**Hand-over note: patrol handcuffs**

I visited a police equipment distributor. They want a pair of chain-linked, double-locking metal handcuffs with two keys, for patrol officers who wear them on the belt all day. Volume is 50,000 pairs a year.

**In use**
- The officer presses the cuff onto the wrist and it locks by itself. Each click must take up no more than 3 mm.
- A cuff snapped shut empty must be ready again at once, without a key.
- Each cuff must turn freely all round on the chain.
- With the double lock set, the cuff can neither tighten nor be shimmed. Setting it takes 20 N at most.

**Size**
- Pair with keys: 350 g at most.
- One cuff: 14 mm thick at most over everything, for the pouches in service.

**From the voluntary standard they buy to**
- Overall length with the chain taut: 240 mm at most.
- Wrist entry gap: 50 mm at least.
- Inner perimeter: 200 mm or more at the first notch, 165 mm or less at the last.
- 2,200 N along the chain, and across the cuff, without lasting distortion.
- 23 N·m from a flat blade prising in the gap beside the pivot.

**Key**

It must work with the common cuff key that officers already carry: barrel 3.4 mm, bore 2.0 mm and 6 mm deep, bit reaching 3.5 mm from the axis, 1.2 mm thick and 3 mm long. At its other end is a 1.8 mm tip, 6 mm long, for setting the double lock.

**Environment**

Rain, sweat and grit, -30 to 60 °C. Cuffs get dropped: after 1.5 m onto concrete they must work, and a set double lock must stay set.

**Our means**

We have presses, machining, welding, heat treatment and an assembly line. Suppliers cover castings, forgings, powder metal, metal and plastic mouldings, wire goods, springs, fasteners, painting and plating.

The designer's answer:

## What the wrist and the pull ask for

The entry gap, the two perimeters and the overall length fix most of the outline. The proof load fixes the sections. A pull along the chain tries to stretch the cuff between its pivot and its lock. A pull across it bends the swinging bow and loads the ratchet.

An empty cuff must recover without a key, so the bow has to pass right through the case and come round again. The fixed arm is therefore two arms with a slot between them.

## A slot for the bow, a box for the lock

| Choice | Option | Outcome |
|---|---|---|
| Case | Cast shells | Lock room, holes and sliding faces need machining, on 100,000 cuffs a year |
| | One sheet folded over the top | A 4.3 mm gap allows a bend radius of 2.15 mm at most, tighter than the 2.5 mm sheet |
| | **Two plates and a spacer, riveted** | Flat pieces; the arms come with the plates |
| Plate thickness | 3.35 mm, using the whole 14 mm | About 50 g more, to some 335 g: little slack left |
| | 2 mm | Arm stress rises by over a quarter, to about 1,130 MPa |
| | **2.5 mm** | 12.3 mm over the heads |
| Keeping the teeth together | Pivot and pawl alone | The arms stretch further than the teeth mesh |
| | Pins in a groove of the bow | 1,400 N on one 2.5 mm pin, 1.05 mm deep: 530 MPa |
| | **Curved rib in the groove** | About 140 MPa |

The bow, pawl and lock bar are 4 mm thick in a 4.3 mm gap. The arms are 9.2 mm wide and the bow 8.2 mm. At the first notch each arm takes an estimated 950 N. On a mean radius of 30.6 mm and a section modulus of 32.8 mm³, that is 950 × 30.6 / 32.8 = 890 MPa. The plates' core must therefore be quenched along with the case.

## Teeth that must not be pulled apart

The bow has 20 teeth at 2.25° and the pawl three, which gives 20 + 3 - 1 = 22 notches. The teeth lie on an arc about the pivot, so they mesh equally deep everywhere. They are 2.0 mm deep to sharp corners. Less 0.24 mm of ramp clearance and 0.47 mm for the two rounded tips, the mesh is 1.29 mm. Flanks undercut by 8° make a pull draw the pawl in.

Without a guide, 2,200 N would stretch the two arms by πPR³/2EI = π × 2,200 × 30.6³ / (2 × 207,000 × 302) = 1.6 mm, and the teeth would part. So a rib 2.5 mm wide is pressed up from the keyhole plate into a 3 mm groove in the bow. It stops the bow after 0.25 mm. At the tightest notch the rib's share is an estimated 1,400 N, on about 9.5 × 1.05 mm.

The bow's side play lets its nose stray about 1.85 mm. The nose tapers by 1.3 mm on each face and the plates have 1 mm ramps at the mouth, so it finds its way in.

## One spring for two locks

The pawl turns on a pin held in both plates. With the bow out, its nose rests on a ledge of the spacer. A hairpin spring sits in the pawl and presses up on a sliding bar, so one piece drives the ratchet and also clicks the double lock into either setting.

The key's tip presses a pin in the case's edge. This slides the bar 2.8 mm and puts a land 0.25 mm above a lug on the pawl. The teeth can then rise less than 0.3 mm of their 1.29 mm mesh.

For release, the common key turns on a 1.8 mm post. One way it pushes the bar back; the other way it lifts the pawl 4.7°, which clears the nearest tooth by about 0.27 mm.

A separate catch would hold the bar against knocks, but it needs another moving piece and a way for the key to free it. The detent alone is too weak: a 1.5 m fall brings 7.5 times the energy that may shift the bar, and a cuff that loses its double lock can tighten on the wrist. So the bar must get this catch before the cuffs are released. The model doesn't have it yet: its place beside the bar, its spring and how the key frees it before pushing the bar back have still to be worked out.

## Letting each cuff turn

A swivel with a buried head turns in a pocket of the case. Its 4 mm neck carries 2,200 / 12.6 = 175 MPa. The head bears on about 7.2 mm² of shoulders, at 306 MPa. Two links of 3 mm wire join the swivels. At 2,200 N their ends bend at about 0.4 × 2,200 × 4.25 / 2.65 = 1,410 MPa, past the steel's yield of some 1,160 MPa, so the links must get thicker wire before release. With 3.5 mm wire and the same room inside, it would be about 0.4 × 2,200 × 4.5 / 4.21 = 940 MPa.

## Making the pieces

| Piece | Material | Process and what it asks |
|---|---|---|
| Plates | 16MnCr5 | Blank, coin, pierce, shave, case harden to 55 HRC, nickel; round holes at least one thickness wide |
| Spacer | Sintered steel | Press and sinter, cross-drill, harden, seal, nickel; its webs, down to 1.5 mm beside the rivets, are too narrow to blank at 4.3 mm |
| Bow | C45, 48 HRC | Blank, coin, drill, finish the groove, broach the teeth; 1 mm of stock over the teeth, so the broach removes the rounded edge |
| Pawl | C45, 48 HRC | Blank, drill, broach |
| Lock bar | Sintered steel, 40 HRC | Press and sinter, phosphate and oil; one outline |
| Spring | Stainless 301 | Form from strip; generous bend radii |
| Push pin, pawl pin | 23MnB4, 42 HRC | Cold head, harden, nickel |
| Rivets, key post | 23MnB4, soft | Cold head, nickel, rivet over |
| Swivel | 23MnB4, 42 HRC | Turn, mill flats, drill the eye |
| Link | 23MnB4, 42 HRC | Bend and butt weld soft, then harden |
| Key | 42CrMo4, 42 HRC | Metal injection mould, drill the barrel, nickel |
| Key ring | Stainless 301 | Coil from wire |

Headed parts, springs, sintered parts, moulded keys and rings are bought to drawing.

## Closing the case last

1. Bend and weld the links through each other and the swivel eyes. Harden and plate the chain as one.
2. Rivet the key post into the back plate.
3. Stand the pivot and case rivets in a nest, heads down. Lay on the keyhole plates, then the spacers with their push pins.
4. Drop both swivels into their pockets.
5. Add the bow, pawl pin, pawl, bar and spring, oiled.
6. Fit the back plate and spin the five rivet tails. The back plate seats on the pivot rivet's shoulder, which keeps the bow free.
7. Pull-test, then wind the ring through the keys and chain.

## Against the brief

| Target | Verdict |
|---|---|
| 350 g | Met: about 285 g |
| 14 mm thick | Met: 9.3 + 1.2 + 1.8 = 12.3 mm |
| 240 mm long | Met: 2 × 88.5 + 57 = 234 mm |
| Entry gap 50 mm | Met: 50.3 mm at the rib, the narrowest place |
| Perimeter 200 mm or more | Met: arm 82, bow 77, throat 39 and hub 4 make 202 mm |
| Perimeter 165 mm or less | Met: arm and bow alone make 159 mm and overlap by 8°, so about 150 mm |
| Click 3 mm | Met: 2.5 mm |
| Empty cuff ready without a key | Met: the bow swings right through with the double lock off |
| Cuffs turn on the chain | Met: all round, with the 4 mm neck in a 4.3 mm slot and the 5.7 mm head in 6 mm dishes |
| Common key | Met: the 1.8 mm post, 3.8 mm keyhole with 1.7 mm keyway, and 2.1 mm pin hole take it |
| No tightening or shimming when double-locked | Met: the pawl cannot clear the teeth, as it rises less than 0.3 mm of the 1.29 mm needed |
| Double lock set with 20 N | To be tested: estimated 4 N oiled, 9 N dry |
| 2,200 N | Missed for the links: their ends would yield, so they need thicker wire. The rest is to be tested: the bow is at an estimated 1,045 MPa |
| 23 N·m prising | To be tested: an estimated 26 N·m with a 9.5 mm blade, and more with a wider one |
| 1.5 m drop | Missed for the double lock: a fall of about 0.2 m on the edge in line with the bar may shift it. The ratchet should stay shut; that is to be tested |
| Weather, -30 to 60 °C | To be tested: plating, stainless spring and oil, but no seals |

The pivot rivet is 5 mm thick with 6.6 mm heads, and its low head has a 0.9 mm rim to resist prising. A 4 mm rivet with a 0.8 mm rim would hold only 20 N·m with a 9.5 mm blade. The low head would now have to shear over π × 5 × 1.03 = 16.2 mm² instead of 12.5 mm², and the rivet's other sections grow by more, so it holds an estimated 20 × 16.2 / 12.5 = 26 N·m. A still narrower blade remains the weak spot there: under about 9.5 × 23 / 26 = 8.4 mm the rivet would fail the target. The distributor must tell us which blade the standard uses; if it is narrower, the low head needs a thicker rim. The swivel is strong only along its axis. Held crosswise, 700 N at the eye gives 700 × 10.4 / 6.28 = 1,160 MPa in the neck, about its yield. How hard a wrenched chain can load it that way has to be worked out before the neck's size is final. At the first and last notches a single tooth carries the load.

design.py (build123d, millimetres) builds the pieces and their assembly, and ends with product, the parts list, where each made piece names the folder of its shop programs.

FILE: design.py
import math
from functools import cache

from build123d import *


# A cuff's origin is its pivot. +y runs to the swivel, the fixed arm is on +x, and angles run clockwise from +y, as the bow closes.

# Layers
PLATE_T = 2.5
SPACER_T = 4.3
LOCK_T = 4  # bow, pawl and bar
HEAD_H = 1.2
EDGE_R = 1  # coined on the bow's edges and the plates' outer ones
EDGE_BREAK = 0.4  # coined on the plates' burr side, toward the bow, and tumbled round
PLAY = 0.1
STACK = SPACER_T + 2 * PLATE_T
SPACER_Z = HEAD_H + PLATE_T
BACK_Z = SPACER_Z + SPACER_T
MID_Z = SPACER_Z + SPACER_T / 2
LOCK_Z = MID_Z - LOCK_T / 2

# Cheek plates
BOSS_R = 6.3
THROAT_R = 58.3  # the case's inner edge, about the pivot
ARM_W = 9.2
ARM_LEAN = 12.4
CASE_TOP = 82.2
CASE_SIDE = [((8.5, CASE_TOP), 6), ((14, 78.8), 15), ((23.5, 76.6), 3.5)]  # corners and their radii, mirrored
CASE_FOOT = (27.4, 50)  # the sides slope toward this point
MOUTH_R = 4
MOUTH, MOUTH_RAMP = -24.5, (4, 1)  # where the bow enters, and the length and depth of the ramp that leads it in
ROOT_BLEND = 12
BOSS_BLEND = 14
RIVETS = [(side * x, y) for x, y in ((7.4, 78.7), (22.5, 63.8)) for side in (-1, 1)]
POST_AT = (-16.4, 68.1)
PAWL_AT = (15.6, 66.1)

# Rivets and pins
RIVET_D, RIVET_HEAD = 2.5, 4
PIVOT_D, PIVOT_HEAD, PIVOT_HEAD_H = 5, 6.6, 1.8
PIVOT_TAIL = 4.2  # the back plate seats on the shoulder, which keeps the bow free
PIVOT_RIM = 0.9  # the low head on the keyhole side has a rim, so that the arms can't be prised apart over it
PIN_D, PIN_DOME = 2.5, 0.5
PIN_COLLAR = 3.1  # trapped between the plates, it carries the pawl
POST_HEAD, POST_HEAD_H = 3.4, 0.9
POST_COLLAR, POST_COLLAR_H = 3.4, 0.5
POST_D, POST_L = 1.8, 6.2  # takes the 2 mm bore of the common cuff key

# Bow and ratchet
BOW_IN = 55.4
BOW_W = 8.2
BOW_LEAN = 4.6
TEETH, TOOTH_PITCH = 20, 2.25  # degrees, 2.5 mm along the track
TIP_R, ROOT_R = 64.6, 62.6  # to the sharp corners
TOOTH_ROUND = 0.2  # tips and roots
UNDERCUT = 8  # a pull on the bow draws the pawl in
HEEL = -18.75  # the last tooth's flank
NOSE, NOSE_R = 29.5, (56.5, 60)  # the bow's tip lies between the arms
NOSE_TAPER = (6.5, 1.3)  # length and depth on each face: it finds the mouth at the full side play of the pivot
NOSE_ROUND = 0.4  # the taper's edges
TRACK_R = 64.7  # spacer and pawl clear the teeth by this arc
GUIDE_R, GUIDE_ANGLES = 59.6, (-13, 5)  # at every notch this rib is in the bow's groove and keeps the teeth from being pulled apart
GUIDE_W, GUIDE_H, GUIDE_RAMP = 2.5, 1.2, (2, 0.5)  # pressed up from the keyhole plate, with a ramp toward the mouth
GUIDE_EDGE, GUIDE_BLEND = 3, 6  # the plate's edge keeps this far from the rib's middle
GROOVE_W, GROOVE_DEPTH = 3, 1.4

# Lock
ROOM_X, ROOM_TOP = 19.2, 75
LEDGE_X, LEDGE_Y = -11.3, 66.3  # the pawl's nose rests here
SPACER_ENDS = (-22.8, 24.5)  # degrees
PAWL_TEETH, PAWL_FLANK, PAWL_BOSS = 3, -3, 3.1
BACKLASH, RAMP_GAP = 0.22, 0.24  # degrees at the flank and mm over the ramp: room for the pawl to drop
PAWL_LIFT = 4.7  # degrees, until the lug meets the bar
NOSE_X, NOSE_T = -14.2, 1.7
LUG_X, LUG_FOOT, LUG_TOP = (-11.8, -9), 68.4, 71
SEAT_X, SEAT_Y, SEAT_STEP, SEAT_TOP = (-4.2, 11.9), 68.7, 0.8, 71  # the spring's seat in the pawl
BAR_X, BAR_UNDER, BAR_TRAVEL = -14.7, 73.2, 2.8  # key end with the double lock off
TAB_W, TAB_Y = 2.2, 70.7  # the key's bit pushes here, nearly along the bar
LAND_X, LAND_GAP = (-8.2, -6.3), 0.25  # double-locked, the land stands this far over the lug
PAD_Y = 72.3  # the detent's notch lies in this face
BAR_ROUND = 0.3
FOOT_X, FOOT_Y = 16.4, 71.6
PUSH_Y, PUSH_D, PUSH_L, PUSH_HEAD, PUSH_HEAD_H = 73.2, 1.9, 4.4, 3, 0.8
SPRING_T, SPRING_W, SPRING_R, SPRING_FREE = 0.3, 3.8, 1.3, 16  # it is bent 16 degrees wider open than it sits
HUMP_R, HUMP_ANGLE, HUMP_FLAT, SPRING_TAIL, SPRING_LEG = 1.2, 45, 0.4, 0.8, 9.5

# Swivel, along its axis from the top of the case
EYE_D, EYE_T, EYE_AT, EYE_HOLE, EYE_SINK = 10, 4.2, 10.4, 5, 6.2
COLLAR_D, COLLAR_GAP, COLLAR_ROUND, EYE_BLEND = 7.4, 0.2, 0.8, 4
FLAT_FROM = 6.8
NECK_D, NECK_L, NECK_ROUND = 4, 2.8, 0.2
BUTTON_D, BUTTON_L = 5.7, 2  # the buried head
POCKET_W, POCKET_L, DISH_D = 6.7, 2.4, 6  # the head's room in the spacer and in the plates
POCKET_Y = CASE_TOP - NECK_L - POCKET_L / 2 + PLAY

# Chain, keys and ring
LINK_WIRE, LINK_L, LINK_W = 3, 21.5, 11.5
WELD_D = 3.4  # the butt weld's bead, as dressed
GRIP_D, GRIP_HOLE, GRIP_T = 15.5, 8.5, 1.6
BARREL_D = 3.4  # the common cuff key
BORE_D, BORE_L = 2, 6
BARREL_FROM, BARREL_TO = 6.6, 29
BIT_R, BIT_L, BIT_T = 3.5, 3, 1.2
KEY_TIP_D, KEY_TIP_TO, BEAD_D, BEAD_AT = 1.8, 14, 2.8, 6.6
KEYWAY_W, KEYWAY_ANGLE = 1.7, 200
KEY_ROOM = BIT_R + 0.3
RING_D, RING_WIRE, RING_PITCH, RING_TURNS = 18, 0.7, 0.75, 1.5

SPRING_AT = (SEAT_X[1] - 0.2 - SPRING_R - SPRING_T, SEAT_Y + SPRING_T + SPRING_R)
SPRING_FOOT = SPRING_AT[0] - SEAT_X[0] - 0.3
HUMP_RUN = (2 * HUMP_R + SPRING_T) * math.sin(math.radians(HUMP_ANGLE)) + HUMP_FLAT * math.cos(math.radians(HUMP_ANGLE))
HUMP_RISE = (2 * HUMP_R + SPRING_T) * (1 - math.cos(math.radians(HUMP_ANGLE))) + HUMP_FLAT * math.sin(math.radians(HUMP_ANGLE))
HUMP_AT = (SPRING_AT[0] - SPRING_LEG - HUMP_RUN, SPRING_AT[1] + SPRING_R + HUMP_RISE - HUMP_R)  # centre of its curve
LINK_R = (LINK_W - LINK_WIRE) / 2
LINK_SIDE = LINK_L - LINK_W
FOOTED = (Align.CENTER, Align.CENTER, Align.MIN)


def polar(r, angle):
    return Vector(r * math.sin(math.radians(angle)), r * math.cos(math.radians(angle)))


def round_off(sketch, *corners):
    """Fillets the corner that lies nearest to each point."""
    for point, radius in corners:
        fillet(sketch.vertices().sort_by_distance(Vector(point))[0], radius)


def sector(start, end, r=100):
    """Corners of a fan about the pivot."""
    return [(0, 0), *(polar(r, end + (start - end) * k / 4) for k in range(5))]


def ratchet(first, count):
    """Root and tip of each tooth's steep flank, in the closing direction."""
    lean = math.degrees((TIP_R - ROOT_R) * math.tan(math.radians(UNDERCUT)) / ROOT_R) / 2
    return [point for k in range(count) for point in (polar(ROOT_R, first + k * TOOTH_PITCH + lean), polar(TIP_R, first + k * TOOTH_PITCH - lean))]


def lead_in(angle, length, depth, z):
    """A wedge across the bow's track, in the face at height z: so deep at this angle, it runs out that much further clockwise."""
    with BuildPart(mode=Mode.PRIVATE) as wedge:
        with BuildSketch(Plane(polar(TRACK_R, angle) + (0, 0, z), x_dir=polar(1, angle + 90), z_dir=polar(-1, angle))):
            Polygon((length, 0), (-length, 2 * depth), (-length, -2 * depth), align=None)
        extrude(amount=2 * BOW_W)
    return wedge.part


def dome(across, height, z):
    """Half section of a domed head that stands on z; a negative height hangs it below."""
    r = across / 2
    with BuildSketch(mode=Mode.PRIVATE) as section:
        with BuildLine():
            Polyline((r, z), (0, z), (0, z + height))
            TangentArc((0, z + height), (r, z), tangent=(1, 0))
        make_face()
    return section.sketch


def shank(d, low, high):
    """Half section of a round length."""
    with BuildSketch(mode=Mode.PRIVATE) as section:
        Polygon((0, low), (d / 2, low), (d / 2, high), (0, high), align=None)
    return section.sketch


def turned(*sections):
    with BuildPart() as piece:
        with BuildSketch(Plane.XZ):
            add(sections)
        revolve(axis=Axis.Z)
    return piece.part


@cache
def cheek_outline():
    r = (THROAT_R - BOSS_R) / 2
    centre = polar(BOSS_R + r, ARM_LEAN)
    right = [CASE_FOOT, *(point for point, _ in reversed(CASE_SIDE))]
    with BuildSketch(mode=Mode.PRIVATE) as outline:
        with Locations(centre):
            Circle(r + ARM_W)
        Polygon(*right, *((-x, y) for x, y in reversed(right)), align=None)
        with BuildLine():  # the wrist's room and the open side
            ThreePointArc(polar(BOSS_R, ARM_LEAN), centre + polar(r, ARM_LEAN + 90), polar(THROAT_R, ARM_LEAN))
            ThreePointArc(polar(THROAT_R, ARM_LEAN), polar(THROAT_R, -90), polar(THROAT_R, ARM_LEAN - 180))
            Line(polar(THROAT_R, ARM_LEAN - 180), polar(BOSS_R, ARM_LEAN))
        make_face(mode=Mode.SUBTRACT)
        Circle(BOSS_R)
        round_off(outline, *(((side * x, y), radius) for (x, y), radius in CASE_SIDE for side in (-1, 1)))
        round_off(outline, ((-CASE_FOOT[0], CASE_FOOT[1]), MOUTH_R), ((CASE_FOOT[0], THROAT_R), ROOT_BLEND), (polar(BOSS_R, 120), BOSS_BLEND))
    return outline.sketch


def cheek_plate(outline, inner):
    """What is coined into both plates; inner is the height of the face toward the lock."""
    with BuildPart() as plate:
        with BuildSketch():
            add(outline)
        extrude(amount=PLATE_T)
        chamfer(plate.edges().filter_by_position(Axis.Z, inner, inner), EDGE_BREAK)
        fillet(plate.edges().filter_by_position(Axis.Z, PLATE_T - inner, PLATE_T - inner), EDGE_R)
        add(lead_in(MOUTH, *MOUTH_RAMP, inner), mode=Mode.SUBTRACT)
        with Locations((0, POCKET_Y, PLATE_T + SPACER_T / 2 if inner else -SPACER_T / 2)):  # dish for the swivel's head
            Cylinder(DISH_D / 2, POCKET_L, rotation=(90, 0, 0), mode=Mode.SUBTRACT)
    return plate.part


def cheek_holes(pivot, *pins):
    with BuildSketch(mode=Mode.PRIVATE) as holes:
        Circle((pivot + PLAY) / 2)
        with Locations(*RIVETS):
            Circle((RIVET_D + PLAY) / 2)
        with Locations(*pins):
            Circle((PIN_D + PLAY) / 2)
    return holes.sketch


def pierced(plate, holes):
    with BuildPart() as piece:
        add(plate)
        extrude(holes, PLATE_T, mode=Mode.SUBTRACT)
    return piece.part


def back_plate_holes():
    return cheek_holes(PIVOT_TAIL, PAWL_AT, POST_AT)


def make_back_plate():
    return pierced(cheek_plate(cheek_outline(), 0), back_plate_holes())


def keyhole_plate_holes():
    with BuildSketch(mode=Mode.PRIVATE) as holes:
        with Locations(Location(POST_AT, KEYWAY_ANGLE)):  # takes the barrel and bit of the common cuff key
            Circle(BARREL_D / 2 + 2 * PLAY)
            Rectangle(KEY_ROOM, KEYWAY_W, align=(Align.MIN, Align.CENTER))
        fillet([v for v in holes.vertices() if (Vector(v) - POST_AT).length > BIT_R], 0.5)
        add(cheek_holes(PIVOT_D, PAWL_AT))
    return holes.sketch


def guide(width):
    with BuildSketch(mode=Mode.PRIVATE) as slot:
        with BuildLine(mode=Mode.PRIVATE) as middle:
            RadiusArc(*(polar(GUIDE_R, angle) for angle in GUIDE_ANGLES), GUIDE_R)
        SlotArc(middle.wire(), width)
    return slot.sketch


def keyhole_plate_outline():
    with BuildSketch(mode=Mode.PRIVATE) as outline:
        add([cheek_outline(), guide(2 * GUIDE_EDGE)])
        round_off(outline, (polar(THROAT_R, GUIDE_ANGLES[0] - 3), GUIDE_BLEND), (polar(THROAT_R, GUIDE_ANGLES[1] + 3), GUIDE_BLEND))
    return outline.sketch


def coined_keyhole_plate():
    with BuildPart() as plate:
        add(cheek_plate(keyhole_plate_outline(), PLATE_T))
        extrude(guide(GUIDE_W), PLATE_T + GUIDE_H)  # the rib, and the pit that it leaves outside
        extrude(guide(GUIDE_W), GUIDE_H, mode=Mode.SUBTRACT)
        add(lead_in(GUIDE_ANGLES[0] - 1, *GUIDE_RAMP, PLATE_T + GUIDE_H), mode=Mode.SUBTRACT)
    return plate.part


def make_keyhole_plate():
    return pierced(coined_keyhole_plate(), keyhole_plate_holes())


def spacer_outline():
    stop = BAR_X - BAR_TRAVEL
    small = [(stop, ROOM_TOP), (ROOM_X, ROOM_TOP), (stop, POST_AT[1] + KEY_ROOM), (POST_AT[0] + KEY_ROOM, LEDGE_Y), (-SPACER_T / 2, CASE_TOP), (SPACER_T / 2, CASE_TOP)]
    with BuildSketch(mode=Mode.PRIVATE) as outline:
        add(cheek_outline())
        Polygon(*sector(*SPACER_ENDS), align=None, mode=Mode.INTERSECT)
        Circle(TRACK_R, mode=Mode.SUBTRACT)
        Polygon((stop, ROOM_TOP), (stop, LEDGE_Y), (LEDGE_X, LEDGE_Y), (LEDGE_X, 0), (ROOM_X, 0), (ROOM_X, ROOM_TOP), align=None, mode=Mode.SUBTRACT)
        with Locations(POST_AT):
            Circle(KEY_ROOM, mode=Mode.SUBTRACT)
        with Locations((0, POCKET_Y)):  # T-shaped pocket for the swivel
            RectangleRounded(POCKET_W, POCKET_L, 0.3, mode=Mode.SUBTRACT)
            Rectangle(SPACER_T, 2 * NECK_L, align=(Align.CENTER, Align.MIN), mode=Mode.SUBTRACT)
        round_off(outline, *((polar(r, end), 0.7) for r in (TRACK_R, TRACK_R + 3) for end in SPACER_ENDS))
        round_off(outline, ((LEDGE_X, TRACK_R - 1), 0.5), ((ROOM_X, TRACK_R - 3), 0.5), *((corner, 0.3) for corner in small))
        with Locations(*RIVETS):
            Circle(RIVET_D / 2 + PLAY, mode=Mode.SUBTRACT)
    return outline.sketch


def make_spacer():
    with BuildPart() as spacer:
        extrude(spacer_outline(), SPACER_T)
        with Locations(Plane.YZ.offset(ROOM_X) * Location((PUSH_Y, SPACER_T / 2))):
            Cylinder((PUSH_D + 2 * PLAY) / 2, 2 * PUSH_L, align=FOOTED, mode=Mode.SUBTRACT)
    return spacer.part


def bow_outline():
    """The blank, whose track has stock for the teeth."""
    r, rim, heel = (BOW_IN - BOSS_R) / 2, TIP_R + EDGE_R, HEEL - 1
    centre, crown = polar(BOSS_R + r, BOW_LEAN), polar(BOW_IN, BOW_LEAN)
    track = [polar(rim, heel), polar(rim, HEEL + (TEETH - 1) * TOOTH_PITCH)]
    nose = [polar(radius, NOSE) for radius in NOSE_R]
    with BuildSketch(mode=Mode.PRIVATE) as outline:
        with Locations(centre):
            Circle(r + BOW_W)
        Polygon(*sector(BOW_LEAN - 180, HEEL), align=None, mode=Mode.INTERSECT)
        with BuildLine():  # the ratchet's track and the nose
            RadiusArc(*track, rim)
            Polyline(track[1], nose[1], nose[0], (0, 0), track[0])
        make_face()
        with BuildLine():  # the wrist's room
            ThreePointArc(polar(BOSS_R, BOW_LEAN), centre + polar(r, BOW_LEAN - 90), crown)
            TangentArc(crown, nose[0], tangent=polar(1, BOW_LEAN + 90))
            Polyline(nose[0], (BOW_IN, 0), (0, 0), polar(BOSS_R, BOW_LEAN))
        make_face(mode=Mode.SUBTRACT)
        Circle(BOSS_R)
        round_off(outline, (nose[0], 1.8), (nose[1], 2.5), (track[0], 1.5), (track[1], 1.5), (polar(THROAT_R, heel), 1), (polar(BOSS_R, -110), BOSS_BLEND))
    return outline.sketch


def coined_bow():
    length, depth = NOSE_TAPER
    with BuildPart() as bow:
        extrude(bow_outline(), LOCK_T)
        fillet(bow.faces().filter_by(Axis.Z).edges(), EDGE_R)
        add([lead_in(NOSE, -length, depth, z) for z in (0, LOCK_T)], mode=Mode.SUBTRACT)
        tapers = bow.faces().filter_by(GeomType.PLANE).filter_by(lambda face: 0.5 < abs(face.normal_at().Z) < 0.99)
        fillet([edge for edge in tapers.edges() if edge.bounding_box().size.Z > 0.001], NOSE_ROUND)
    return bow.part


def bow_broach():
    """What the broach takes away: it runs out behind the heel, and along the first tooth's ramp to the nose."""
    *teeth, root = ratchet(HEEL, TEETH + 1)[:-1]
    with BuildSketch(mode=Mode.PRIVATE) as gaps:
        Polygon(polar(ROOT_R, HEEL - TOOTH_PITCH), *teeth, teeth[-1] + 3 * (root - teeth[-1]), polar(2 * TIP_R, NOSE), polar(2 * TIP_R, HEEL), align=None)
        fillet([gaps.vertices().sort_by_distance(corner)[0] for corner in teeth], TOOTH_ROUND)
    return gaps.sketch


def groove(width):
    with BuildSketch(mode=Mode.PRIVATE) as ring:
        Circle(GUIDE_R + width / 2)
        Circle(GUIDE_R - width / 2, mode=Mode.SUBTRACT)
    return ring.sketch


def make_bow():
    with BuildPart() as bow:
        add(coined_bow())
        extrude(bow_broach(), LOCK_T, mode=Mode.SUBTRACT)
        Hole((PIVOT_D + 2 * PLAY) / 2)
        extrude(groove(GROOVE_W), GROOVE_DEPTH, mode=Mode.SUBTRACT)
    return bow.part


def make_pawl():
    """Drawn about the bow's pivot, on which its teeth are centred."""
    x, y = PAWL_AT
    teeth = [p + (0, RAMP_GAP) for p in ratchet(PAWL_FLANK - PAWL_TEETH * TOOTH_PITCH - BACKLASH, PAWL_TEETH + 1)[1:]]
    teeth[0] += (teeth[1] - teeth[0]) / 6  # the first ramp starts just above the bow's crests
    front, step, back = teeth[0].X, SEAT_Y + SEAT_STEP, LEDGE_Y + NOSE_T
    belly = polar(TRACK_R, PAWL_FLANK - BACKLASH - 0.1)
    heel = (x + PAWL_BOSS, math.sqrt(TRACK_R**2 - (x + PAWL_BOSS) ** 2))
    with BuildPart() as pawl:
        with BuildSketch() as outline:
            with BuildLine():
                Polyline(heel, (x + PAWL_BOSS, SEAT_TOP), (SEAT_X[1], SEAT_TOP), (SEAT_X[1], SEAT_Y), (SEAT_X[0], SEAT_Y), (SEAT_X[0], step),
                         (LUG_X[1], LUG_FOOT), (LUG_X[1], LUG_TOP), (LUG_X[0], LUG_TOP), (LUG_X[0] - 0.8, back), (NOSE_X, back), (NOSE_X, LEDGE_Y), (front, LEDGE_Y),
                         *teeth[:-1], belly)
                RadiusArc(belly, heel, TRACK_R)
            make_face()
            round_off(outline, *((p, TOOTH_ROUND) for p in [*teeth[1:-1], belly]))
            round_off(outline, (heel, 2.5), ((x + PAWL_BOSS, SEAT_TOP), PAWL_BOSS), ((SEAT_X[1], SEAT_Y), SPRING_R), ((SEAT_X[1], SEAT_TOP), 0.5),
                      ((LUG_X[1], LUG_FOOT), 0.5), ((LUG_X[1], LUG_TOP), 0.4), ((LUG_X[0], LUG_TOP), 0.8), ((LUG_X[0], back), 0.5),
                      ((NOSE_X, LEDGE_Y), 0.3), ((NOSE_X, back), 0.8), ((front, LEDGE_Y), 0.3))
        extrude(amount=LOCK_T)
        with Locations(PAWL_AT):
            Hole((PIN_COLLAR + 2 * PLAY) / 2)
    return pawl.part


def make_lock_bar():
    """Drawn where it lies in the case with the double lock off."""
    end, top, land = ROOM_X - PUSH_HEAD_H, ROOM_TOP - 0.05, LUG_TOP + LAND_GAP
    x, peak = HUMP_AT[0], HUMP_AT[1] + (HUMP_R + SPRING_T) * math.sqrt(2)  # the detent: a square notch for the hump, and a ridge
    notches = [(x, peak), (x + BAR_TRAVEL - (peak - BAR_UNDER), BAR_UNDER)]  # behind the ridge the bar is open, as the squeezed spring's leg bows up there
    with BuildPart() as bar:
        with BuildSketch() as outline:
            Polygon((BAR_X, top), (BAR_X, TAB_Y), (BAR_X + TAB_W, TAB_Y), (BAR_X + TAB_W, BAR_UNDER),
                    (LAND_X[0], BAR_UNDER), (LAND_X[0], land), (LAND_X[1], land), (LAND_X[1], PAD_Y),
                    (x - (peak - PAD_Y), PAD_Y), notches[0], (x + BAR_TRAVEL / 2, peak - BAR_TRAVEL / 2), notches[1],
                    (FOOT_X, BAR_UNDER), (FOOT_X, FOOT_Y), (end, FOOT_Y), (end, top), align=None)
            corners = [Vector(corner) for corner in outline.vertices()]
            round_off(outline, *((corner, HUMP_R + SPRING_T if corner in map(Vector, notches) else BAR_ROUND) for corner in corners))
        extrude(amount=LOCK_T)
    return bar.part

def make_spring():
    """A hairpin about the centre of its bend, with the detent's hump at the end of the upper leg."""
    r, small = SPRING_R + SPRING_T / 2, HUMP_R + SPRING_T / 2
    with BuildPart() as spring:
        with BuildLine() as path:
            foot = Line((-SPRING_FOOT, -r), (0, -r))
            bend = JernArc(foot @ 1, foot % 1, r, 180)
            leg = PolarLine(bend @ 1, SPRING_LEG, direction=bend % 1)
            knee = JernArc(leg @ 1, leg % 1, small, -HUMP_ANGLE)
            rise = PolarLine(knee @ 1, HUMP_FLAT, direction=knee % 1)
            hump = JernArc(rise @ 1, rise % 1, small, 2 * HUMP_ANGLE)
            PolarLine(hump @ 1, SPRING_TAIL, direction=hump % 1)
        with BuildSketch(Plane.YZ.offset(-SPRING_FOOT)):
            with Locations((-r, 0)):
                Rectangle(SPRING_T, SPRING_W)
        sweep(path=path.line)
    return spring.part


def make_push_pin():
    return turned(shank(PUSH_HEAD, -PUSH_HEAD_H, 0), shank(PUSH_D, 0, PUSH_L))


def make_case_rivet():
    return turned(dome(RIVET_HEAD, -HEAD_H, 0), shank(RIVET_D, 0, STACK), dome(RIVET_HEAD, HEAD_H, STACK))

def make_pivot_rivet():
    return turned(dome(PIVOT_HEAD, PIVOT_RIM - HEAD_H, -PIVOT_RIM), shank(PIVOT_HEAD, -PIVOT_RIM, 0), shank(PIVOT_D, 0, PLATE_T + SPACER_T),
                  shank(PIVOT_TAIL, 0, STACK), dome(PIVOT_HEAD, PIVOT_HEAD_H, STACK))


def make_pawl_pin():
    end = STACK / 2
    return turned(dome(PIN_D, PIN_DOME, end), shank(PIN_D, -end, end), shank(PIN_COLLAR, -LOCK_T / 2, LOCK_T / 2), dome(PIN_D, -PIN_DOME, -end))


def make_key_post():
    return turned(dome(POST_HEAD, POST_HEAD_H, PLATE_T), shank(PIN_D, 0, PLATE_T), shank(POST_COLLAR, -POST_COLLAR_H, 0),
                  shank(POST_D, 0.5 - POST_L, 0), dome(POST_D, -0.5, 0.5 - POST_L))


def swivel_profile():
    with BuildSketch(mode=Mode.PRIVATE) as section:
        with Locations((0, EYE_AT)):
            Circle(EYE_D / 2)
        split(bisect_by=Plane.YZ)
        add([shank(COLLAR_D, COLLAR_GAP, EYE_AT), shank(NECK_D, -NECK_L, COLLAR_GAP), shank(BUTTON_D, -NECK_L - BUTTON_L, -NECK_L)])
        round_off(section, ((COLLAR_D / 2, FLAT_FROM), EYE_BLEND), ((COLLAR_D / 2, COLLAR_GAP), COLLAR_ROUND),
                  ((NECK_D / 2, COLLAR_GAP), NECK_ROUND), ((NECK_D / 2, -NECK_L), NECK_ROUND))
    return section.sketch


def make_swivel():
    with BuildPart() as swivel:
        with BuildSketch(Plane.XZ):
            add(swivel_profile())
        revolve(axis=Axis.Z)
        with BuildSketch(Plane.YZ):  # the eye's flats run out into the collar
            with Locations(*((side * (EYE_T / 2 + EYE_BLEND), FLAT_FROM + EYE_D) for side in (-1, 1))):
                SlotCenterToCenter(2 * EYE_D, 2 * EYE_BLEND, rotation=90)
        extrude(amount=EYE_D, both=True, mode=Mode.SUBTRACT)
        with Locations(*(Plane((0, side * EYE_T / 2, EYE_AT), z_dir=(0, side, 0)) for side in (-1, 1))):
            CounterSinkHole(EYE_HOLE / 2, EYE_SINK / 2, EYE_T, 90)
    return swivel.part


def make_link():
    """The wire's ends are butt welded in the middle of one side."""
    with BuildPart() as link:
        with BuildLine() as path:
            start = Line((0, -LINK_R), (LINK_SIDE / 2, -LINK_R))
            near = JernArc(start @ 1, start % 1, LINK_R, 180)
            side = PolarLine(near @ 1, LINK_SIDE, direction=near % 1)
            far = JernArc(side @ 1, side % 1, LINK_R, 180)
            Line(far @ 1, start @ 0)
        with BuildSketch(Plane(start @ 0, z_dir=start % 0)):
            Circle(LINK_WIRE / 2)
        sweep(path=path.line)
        with Locations(start @ 0):
            Sphere(WELD_D / 2, rotation=(0, 90, 0))
    return link.part


def make_key():
    """The barrel points along +x from the middle of the grip."""
    with BuildPart() as key:
        with BuildSketch():
            Circle(GRIP_D / 2)
            Circle(GRIP_HOLE / 2, mode=Mode.SUBTRACT)
        extrude(amount=GRIP_T / 2, both=True)
        chamfer(key.edges().filter_by(GeomType.CIRCLE), 0.2)  # tumbled round
        with BuildSketch() as stem:  # barrel and double-lock tip
            with Locations((BARREL_FROM, 0)):
                Circle(BARREL_D / 2)
                Rectangle(BARREL_TO - BARREL_FROM, BARREL_D, align=(Align.MIN, Align.CENTER))
            with Locations((-BEAD_AT, 0)):
                Circle(BEAD_D / 2)
                Rectangle(KEY_TIP_TO - BEAD_AT, KEY_TIP_D, align=(Align.MAX, Align.CENTER))
            fillet(stem.vertices().group_by(Axis.X)[0] + stem.vertices().group_by(Axis.X)[-1], 0.2)
            split(bisect_by=Plane.XZ)
        revolve(axis=Axis.X)
        with BuildSketch() as bit:
            with Locations((BARREL_TO, 0)):
                Rectangle(BIT_L, BIT_R, align=(Align.MAX, Align.MIN))
            fillet(bit.vertices().group_by(Axis.Y)[-1], 0.6)
        extrude(amount=BIT_T / 2, both=True)
        with Locations(Plane.YZ.offset(BARREL_TO)):
            Hole(BORE_D / 2, BORE_L)
        with Locations(Plane.YZ.offset(BARREL_TO - BORE_L)):  # the drill's point
            Cone(0, BORE_D / 2, 0.3 * BORE_D, align=(Align.CENTER, Align.CENTER, Align.MAX), mode=Mode.SUBTRACT)
    return key.part


def make_key_ring():
    with BuildPart() as ring:
        with BuildLine():
            coil = Helix(RING_PITCH, RING_PITCH * RING_TURNS, RING_D / 2)
        with BuildSketch(Plane(coil @ 0, z_dir=coil % 0)):
            Circle(RING_WIRE / 2)
        sweep(is_frenet=True)
    return ring.part


if __name__ == "__main__":
    back_plate, keyhole_plate, spacer, bow = make_back_plate(), make_keyhole_plate(), make_spacer(), make_bow()
    pawl, lock_bar, spring, push_pin = make_pawl(), make_lock_bar(), make_spring(), make_push_pin()
    case_rivet, pivot_rivet, pawl_pin, key_post = make_case_rivet(), make_pivot_rivet(), make_pawl_pin(), make_key_post()
    swivel, link, key, key_ring = make_swivel(), make_link(), make_key(), make_key_ring()

    cuffs = [Location((0, 0, 0), -26.3), Location((141.1, 70.2, 0), 71.2)]
    clicks = [0, 1]
    swivels = [cuff * Location((0, CASE_TOP, MID_Z), (-90, 0, roll)) for cuff, roll in zip(cuffs, (60.6, 65.6))]
    links = [Location((44.45, 91.05, 4.3), (-17.4, -10.6, 75.3)), Location((49.35, 100.75, 5.5), (24.8, 1.2, 89))]
    ring = Location((39.1, 106.4, 4.55), (-17.5, -12.3, 145))
    keys = [Location((27.7, 108.2, 2.65), (13.8, -3.5, 173.5)), Location((41.75, 118.05, 2.5), (-5.8, 11.8, 109.6))]

    assembly = Compound(children=[
        *[cuff * Pos(Z=HEAD_H) * keyhole_plate for cuff in cuffs],  # Keyhole plate
        *[cuff * Pos(Z=SPACER_Z) * spacer for cuff in cuffs],  # Spacer
        *[cuff * Pos(Z=BACK_Z) * back_plate for cuff in cuffs],  # Back plate
        *[cuff * Location((0, 0, LOCK_Z), -n * TOOTH_PITCH) * bow for cuff, n in zip(cuffs, clicks)],  # Bow
        *[cuff * Pos(Z=LOCK_Z) * pawl for cuff in cuffs],  # Pawl
        *[cuff * Pos(Z=LOCK_Z) * lock_bar for cuff in cuffs],  # Lock bar
        *[cuff * Pos(*SPRING_AT, MID_Z) * spring for cuff in cuffs],  # Spring
        *[cuff * Location((ROOM_X, PUSH_Y, MID_Z), (0, 90, 0)) * push_pin for cuff in cuffs],  # Push pin
        *[cuff * Pos(*PAWL_AT, MID_Z) * pawl_pin for cuff in cuffs],  # Pawl pin
        *[cuff * Pos(*POST_AT, BACK_Z) * key_post for cuff in cuffs],  # Key post
        *[cuff * Pos(Z=HEAD_H) * pivot_rivet for cuff in cuffs],  # Pivot rivet
        *[cuff * Pos(*at, HEAD_H) * case_rivet for cuff in cuffs for at in RIVETS],  # Case rivet
        *[place * swivel for place in swivels],  # Swivel
        *[place * link for place in links],  # Link
        *[place * key for place in keys],  # Key
        ring * key_ring,  # Key ring-1
    ])

    def at(place, x, y, z=MID_Z):
        return [round(v, 3) for v in (place * Pos(x, y, z)).position]

    def way(place, x, y, z=0):
        return [round(v, 5) for v in (place * Pos(x, y, z)).position - place.position]

    def hang(name, on, point, axis):
        return {"name": name, "type": "ball", "on": on, "moves": name, "at": point, "axis": axis, "slack": True}

    UP, DOWN = [0, 0, 1], [0, 0, -1]
    PROOF_LOAD = 2200
    GUIDE_LOAD = 1400  # the guide's share of it, along the chain at the tightest notch
    SWIVELS = {"holds_by": "hand", "lifted": True}
    bodies, joins, joints, stops, followers, springs, bends, pilots, laying, closing = {}, [], [], [], [], [], [], [], [], []
    for n, side, cuff in zip((1, 2), ("left", "right"), cuffs):
        case, rivets = f"{side} case", [f"Pivot rivet-{n}", *(f"Case rivet-{4 * n - k}" for k in range(4))]
        bodies[case] = [f"{name}-{n}" for name in ("Keyhole plate", "Spacer", "Back plate", "Pawl pin", "Key post", "Spring")] + rivets
        bodies |= {f"{side} bow": [f"Bow-{n}"], f"{side} pawl": [f"Pawl-{n}"], f"{side} bar": [f"Lock bar-{n}"],
                   f"{side} pin": [f"Push pin-{n}"], f"{side} swivel": [f"Swivel-{n}"]}
        joins += [[rivet, f"Back plate-{n}", "stake"] for rivet in (f"Key post-{n}", *rivets)]
        slide = {"type": "slide", "on": case, "at": at(cuff, ROOM_X, PUSH_Y), "axis": way(cuff, -1, 0), "range": [0, BAR_TRAVEL]}
        joints += [
            # The bow turns all round only in the closing direction, and not at all when double-locked
            {"name": f"{side} bow", "type": "hinge", "on": case, "moves": f"{side} bow", "at": at(cuff, 0, 0), "axis": DOWN, "holds_by": [f"Pawl-{n}", f"Bow-{n}"]},
            {"name": f"{side} pawl", "type": "hinge", "on": case, "moves": f"{side} pawl", "at": at(cuff, *PAWL_AT), "axis": DOWN, "range": [0, PAWL_LIFT]},
            {"name": f"{side} bar", "moves": f"{side} bar", **slide, "holds_by": [f"Spring-{n}", f"Lock bar-{n}"], "after": {f"{side} pawl": 0}},
            {"name": f"{side} pin", "moves": f"{side} pin", **slide, "after": {f"{side} pawl": 0}},
        ]
        stops += [{"joint": f"{side} pawl", "at": 0, "between": [f"Pawl-{n}", f"Spacer-{n}"]},
                  {"joint": f"{side} pawl", "at": PAWL_LIFT, "between": [f"Pawl-{n}", f"Lock bar-{n}"]},
                  {"joint": f"{side} pin", "at": 0, "between": [f"Push pin-{n}", f"Spacer-{n}"]},
                  {"joint": f"{side} bar", "at": BAR_TRAVEL, "between": [f"Lock bar-{n}", f"Spacer-{n}"]},
                  {"joint": f"{side} bar", "at": 0, "between": [f"Lock bar-{n}", f"Push pin-{n}"]}]
        followers += [{"joint": f"{side} pawl", "between": [f"Pawl-{n}", f"Bow-{n}"], "toward": -1},
                      {"joint": f"{side} bar", "between": [f"Lock bar-{n}", f"Push pin-{n}"], "pushed": True}]
        springs.append({"copy": f"Spring-{n}", "from": [case, at(cuff, HUMP_AT[0], HUMP_AT[1] + HUMP_R + SPRING_T)],
                        "to": [f"{side} pawl", at(cuff, SPRING_AT[0] - SPRING_FOOT, SEAT_Y)]})
        bends.append([f"Spring-{n}", f"Lock bar-{n}"])
        pilots += rivets
        laying += [{"put": [f"Keyhole plate-{n}"], "from": UP, "travel": 15},
                   {"group": f"{side} spacer", "steps": [{"put": [f"Spacer-{n}"]}, {"put": [f"Push pin-{n}"], "from": way(cuff, -1, 0), "travel": 6}]},
                   {"put": [f"@{side} spacer"], "from": UP, "travel": 15}]
        closing += [*({"put": [f"{name}-{n}"], "from": UP, "travel": 15} for name in ("Bow", "Pawl pin", "Pawl", "Lock bar", "Spring")),
                    {"group": f"{side} cover", "steps": [{"put": [f"Back plate-{n}"]}, {"put": [f"Key post-{n}"], "from": DOWN, "travel": 8}]},
                    {"put": [f"@{side} cover"], "from": UP, "travel": 15}]

    product = {
        "name": "Chain-linked double-lock handcuffs",
        "yearly": 50000,
        "pieces": {
            "Back plate": {"folder": "back_plate", "material": "case-hardening steel 16MnCr5", "finish": "nickel"},
            "Keyhole plate": {"folder": "keyhole_plate", "material": "case-hardening steel 16MnCr5", "finish": "nickel"},
            "Spacer": {"folder": "spacer", "material": "sintered steel", "finish": "nickel"},
            "Bow": {"folder": "bow", "material": "steel C45", "finish": "nickel"},
            "Pawl": {"folder": "pawl", "material": "steel C45", "finish": "nickel"},
            "Lock bar": {"folder": "lock_bar", "material": "sintered steel", "finish": "blackened steel"},
            "Spring": {"folder": "spring", "material": "stainless spring steel 301", "finish": "stainless steel", "flexible": True},
            "Push pin": {"folder": "push_pin", "material": "bolt steel 23MnB4", "finish": "nickel"},
            "Pawl pin": {"folder": "pawl_pin", "material": "bolt steel 23MnB4", "finish": "nickel"},
            "Key post": {"folder": "key_post", "material": "bolt steel 23MnB4", "finish": "nickel", "set": True},
            "Pivot rivet": {"folder": "pivot_rivet", "material": "bolt steel 23MnB4", "finish": "nickel", "set": True},
            "Case rivet": {"folder": "case_rivet", "material": "bolt steel 23MnB4", "finish": "nickel", "set": True},
            "Swivel": {"folder": "swivel", "material": "bolt steel 23MnB4", "finish": "nickel"},
            "Link": {"folder": "link", "material": "bolt steel 23MnB4", "finish": "nickel"},
            "Key": {"folder": "key", "material": "alloy steel 42CrMo4", "finish": "nickel"},
            "Key ring": {"folder": "key_ring", "material": "stainless spring steel 301", "finish": "stainless steel", "flexible": True},
        },
        "bodies": bodies | {"left link": ["Link-1"], "right link": ["Link-2"], "ring": ["Key ring-1"], "first key": ["Key-1"], "second key": ["Key-2"]},
        "joins": joins,
        "joints": [
            {"name": "left swivel", "type": "hinge", "on": "left case", "moves": "left swivel", "at": at(swivels[0], 0, 0, 0), "axis": way(cuffs[0], 0, 1), **SWIVELS},
            hang("left link", "left swivel", at(swivels[0], 0, 0, EYE_AT), way(links[0], 1, 0)),
            hang("right link", "left link", at(links[0], LINK_SIDE / 2, 0, 0), way(links[1], 1, 0)),
            hang("right swivel", "right link", at(swivels[1], 0, 0, EYE_AT), way(cuffs[1], 0, 1)),
            {"name": "right case", "type": "hinge", "on": "right swivel", "moves": "right case", "at": at(swivels[1], 0, 0, 0), "axis": way(cuffs[1], 0, 1), **SWIVELS},
            # Ring and keys are wound off the chain before use
            hang("ring", "right link", at(links[1], 0, LINK_R, 0), way(links[1], 1, 0)),
            *(hang(name, "ring", at(place, -GRIP_HOLE / 2, 0, 0), way(place, 1, 0)) for name, place in zip(("first key", "second key"), keys)),
            *joints,
        ],
        "stops": stops,
        "followers": followers,
        "springs": springs,
        "bends": bends,
        "order": [
            {"put": pilots},  # the rivets stand in a nest and pilot every layer; their tails are spun over from above
            *laying,
            # Each link is bent shut through its neighbours while soft, and butt welded to itself; then links and swivels are hardened and plated as one chain
            {"group": "chain", "steps": [{"put": ["Link-1"]}, {"put": ["Swivel-1", "Link-2"], "along": "Link-1"}, {"put": ["Swivel-2"], "along": "Link-2"}]},
            {"put": ["@chain"], "from": UP, "travel": 20},
            *closing,
            {"put": ["Key-1"], "from": way(keys[0], 1, 0), "travel": 20},
            {"put": ["Key-2"], "from": way(keys[1], 1, 0), "travel": 20},
            {"put": ["Key ring-1"], "in_place": "threaded"},
        ],
        "spec": {"grams": 285, "use": "held, outdoor", "celsius": [-30, 60], "drop_mm": 1500, "loads": [  # the proof load along the chain, across it, and at the guide
            {"on": "Swivel-1", "newtons": PROOF_LOAD, "way": way(cuffs[0], 0, 1)},
            {"on": "Link-1", "newtons": PROOF_LOAD, "way": way(links[0], 1, 0)},
            {"on": "Bow-1", "newtons": PROOF_LOAD, "way": way(cuffs[0], -1, 0), "at": at(cuffs[0], -22, 31)},
            {"on": "Keyhole plate-1", "newtons": GUIDE_LOAD, "way": way(cuffs[0], 0, -1), "at": at(cuffs[0], 0, GUIDE_R + GUIDE_W / 2, LOCK_Z + GUIDE_H / 2)}]},
        "show": [{"move": {"left bow": 360}, "seconds": 3},
                 {"move": {"left bow": 360 + 4 * TOOTH_PITCH, "right bow": 4 * TOOTH_PITCH}, "seconds": 1.5},
                 {"move": {"left pin": BAR_TRAVEL, "right pin": BAR_TRAVEL}, "seconds": 1.5}],
    }
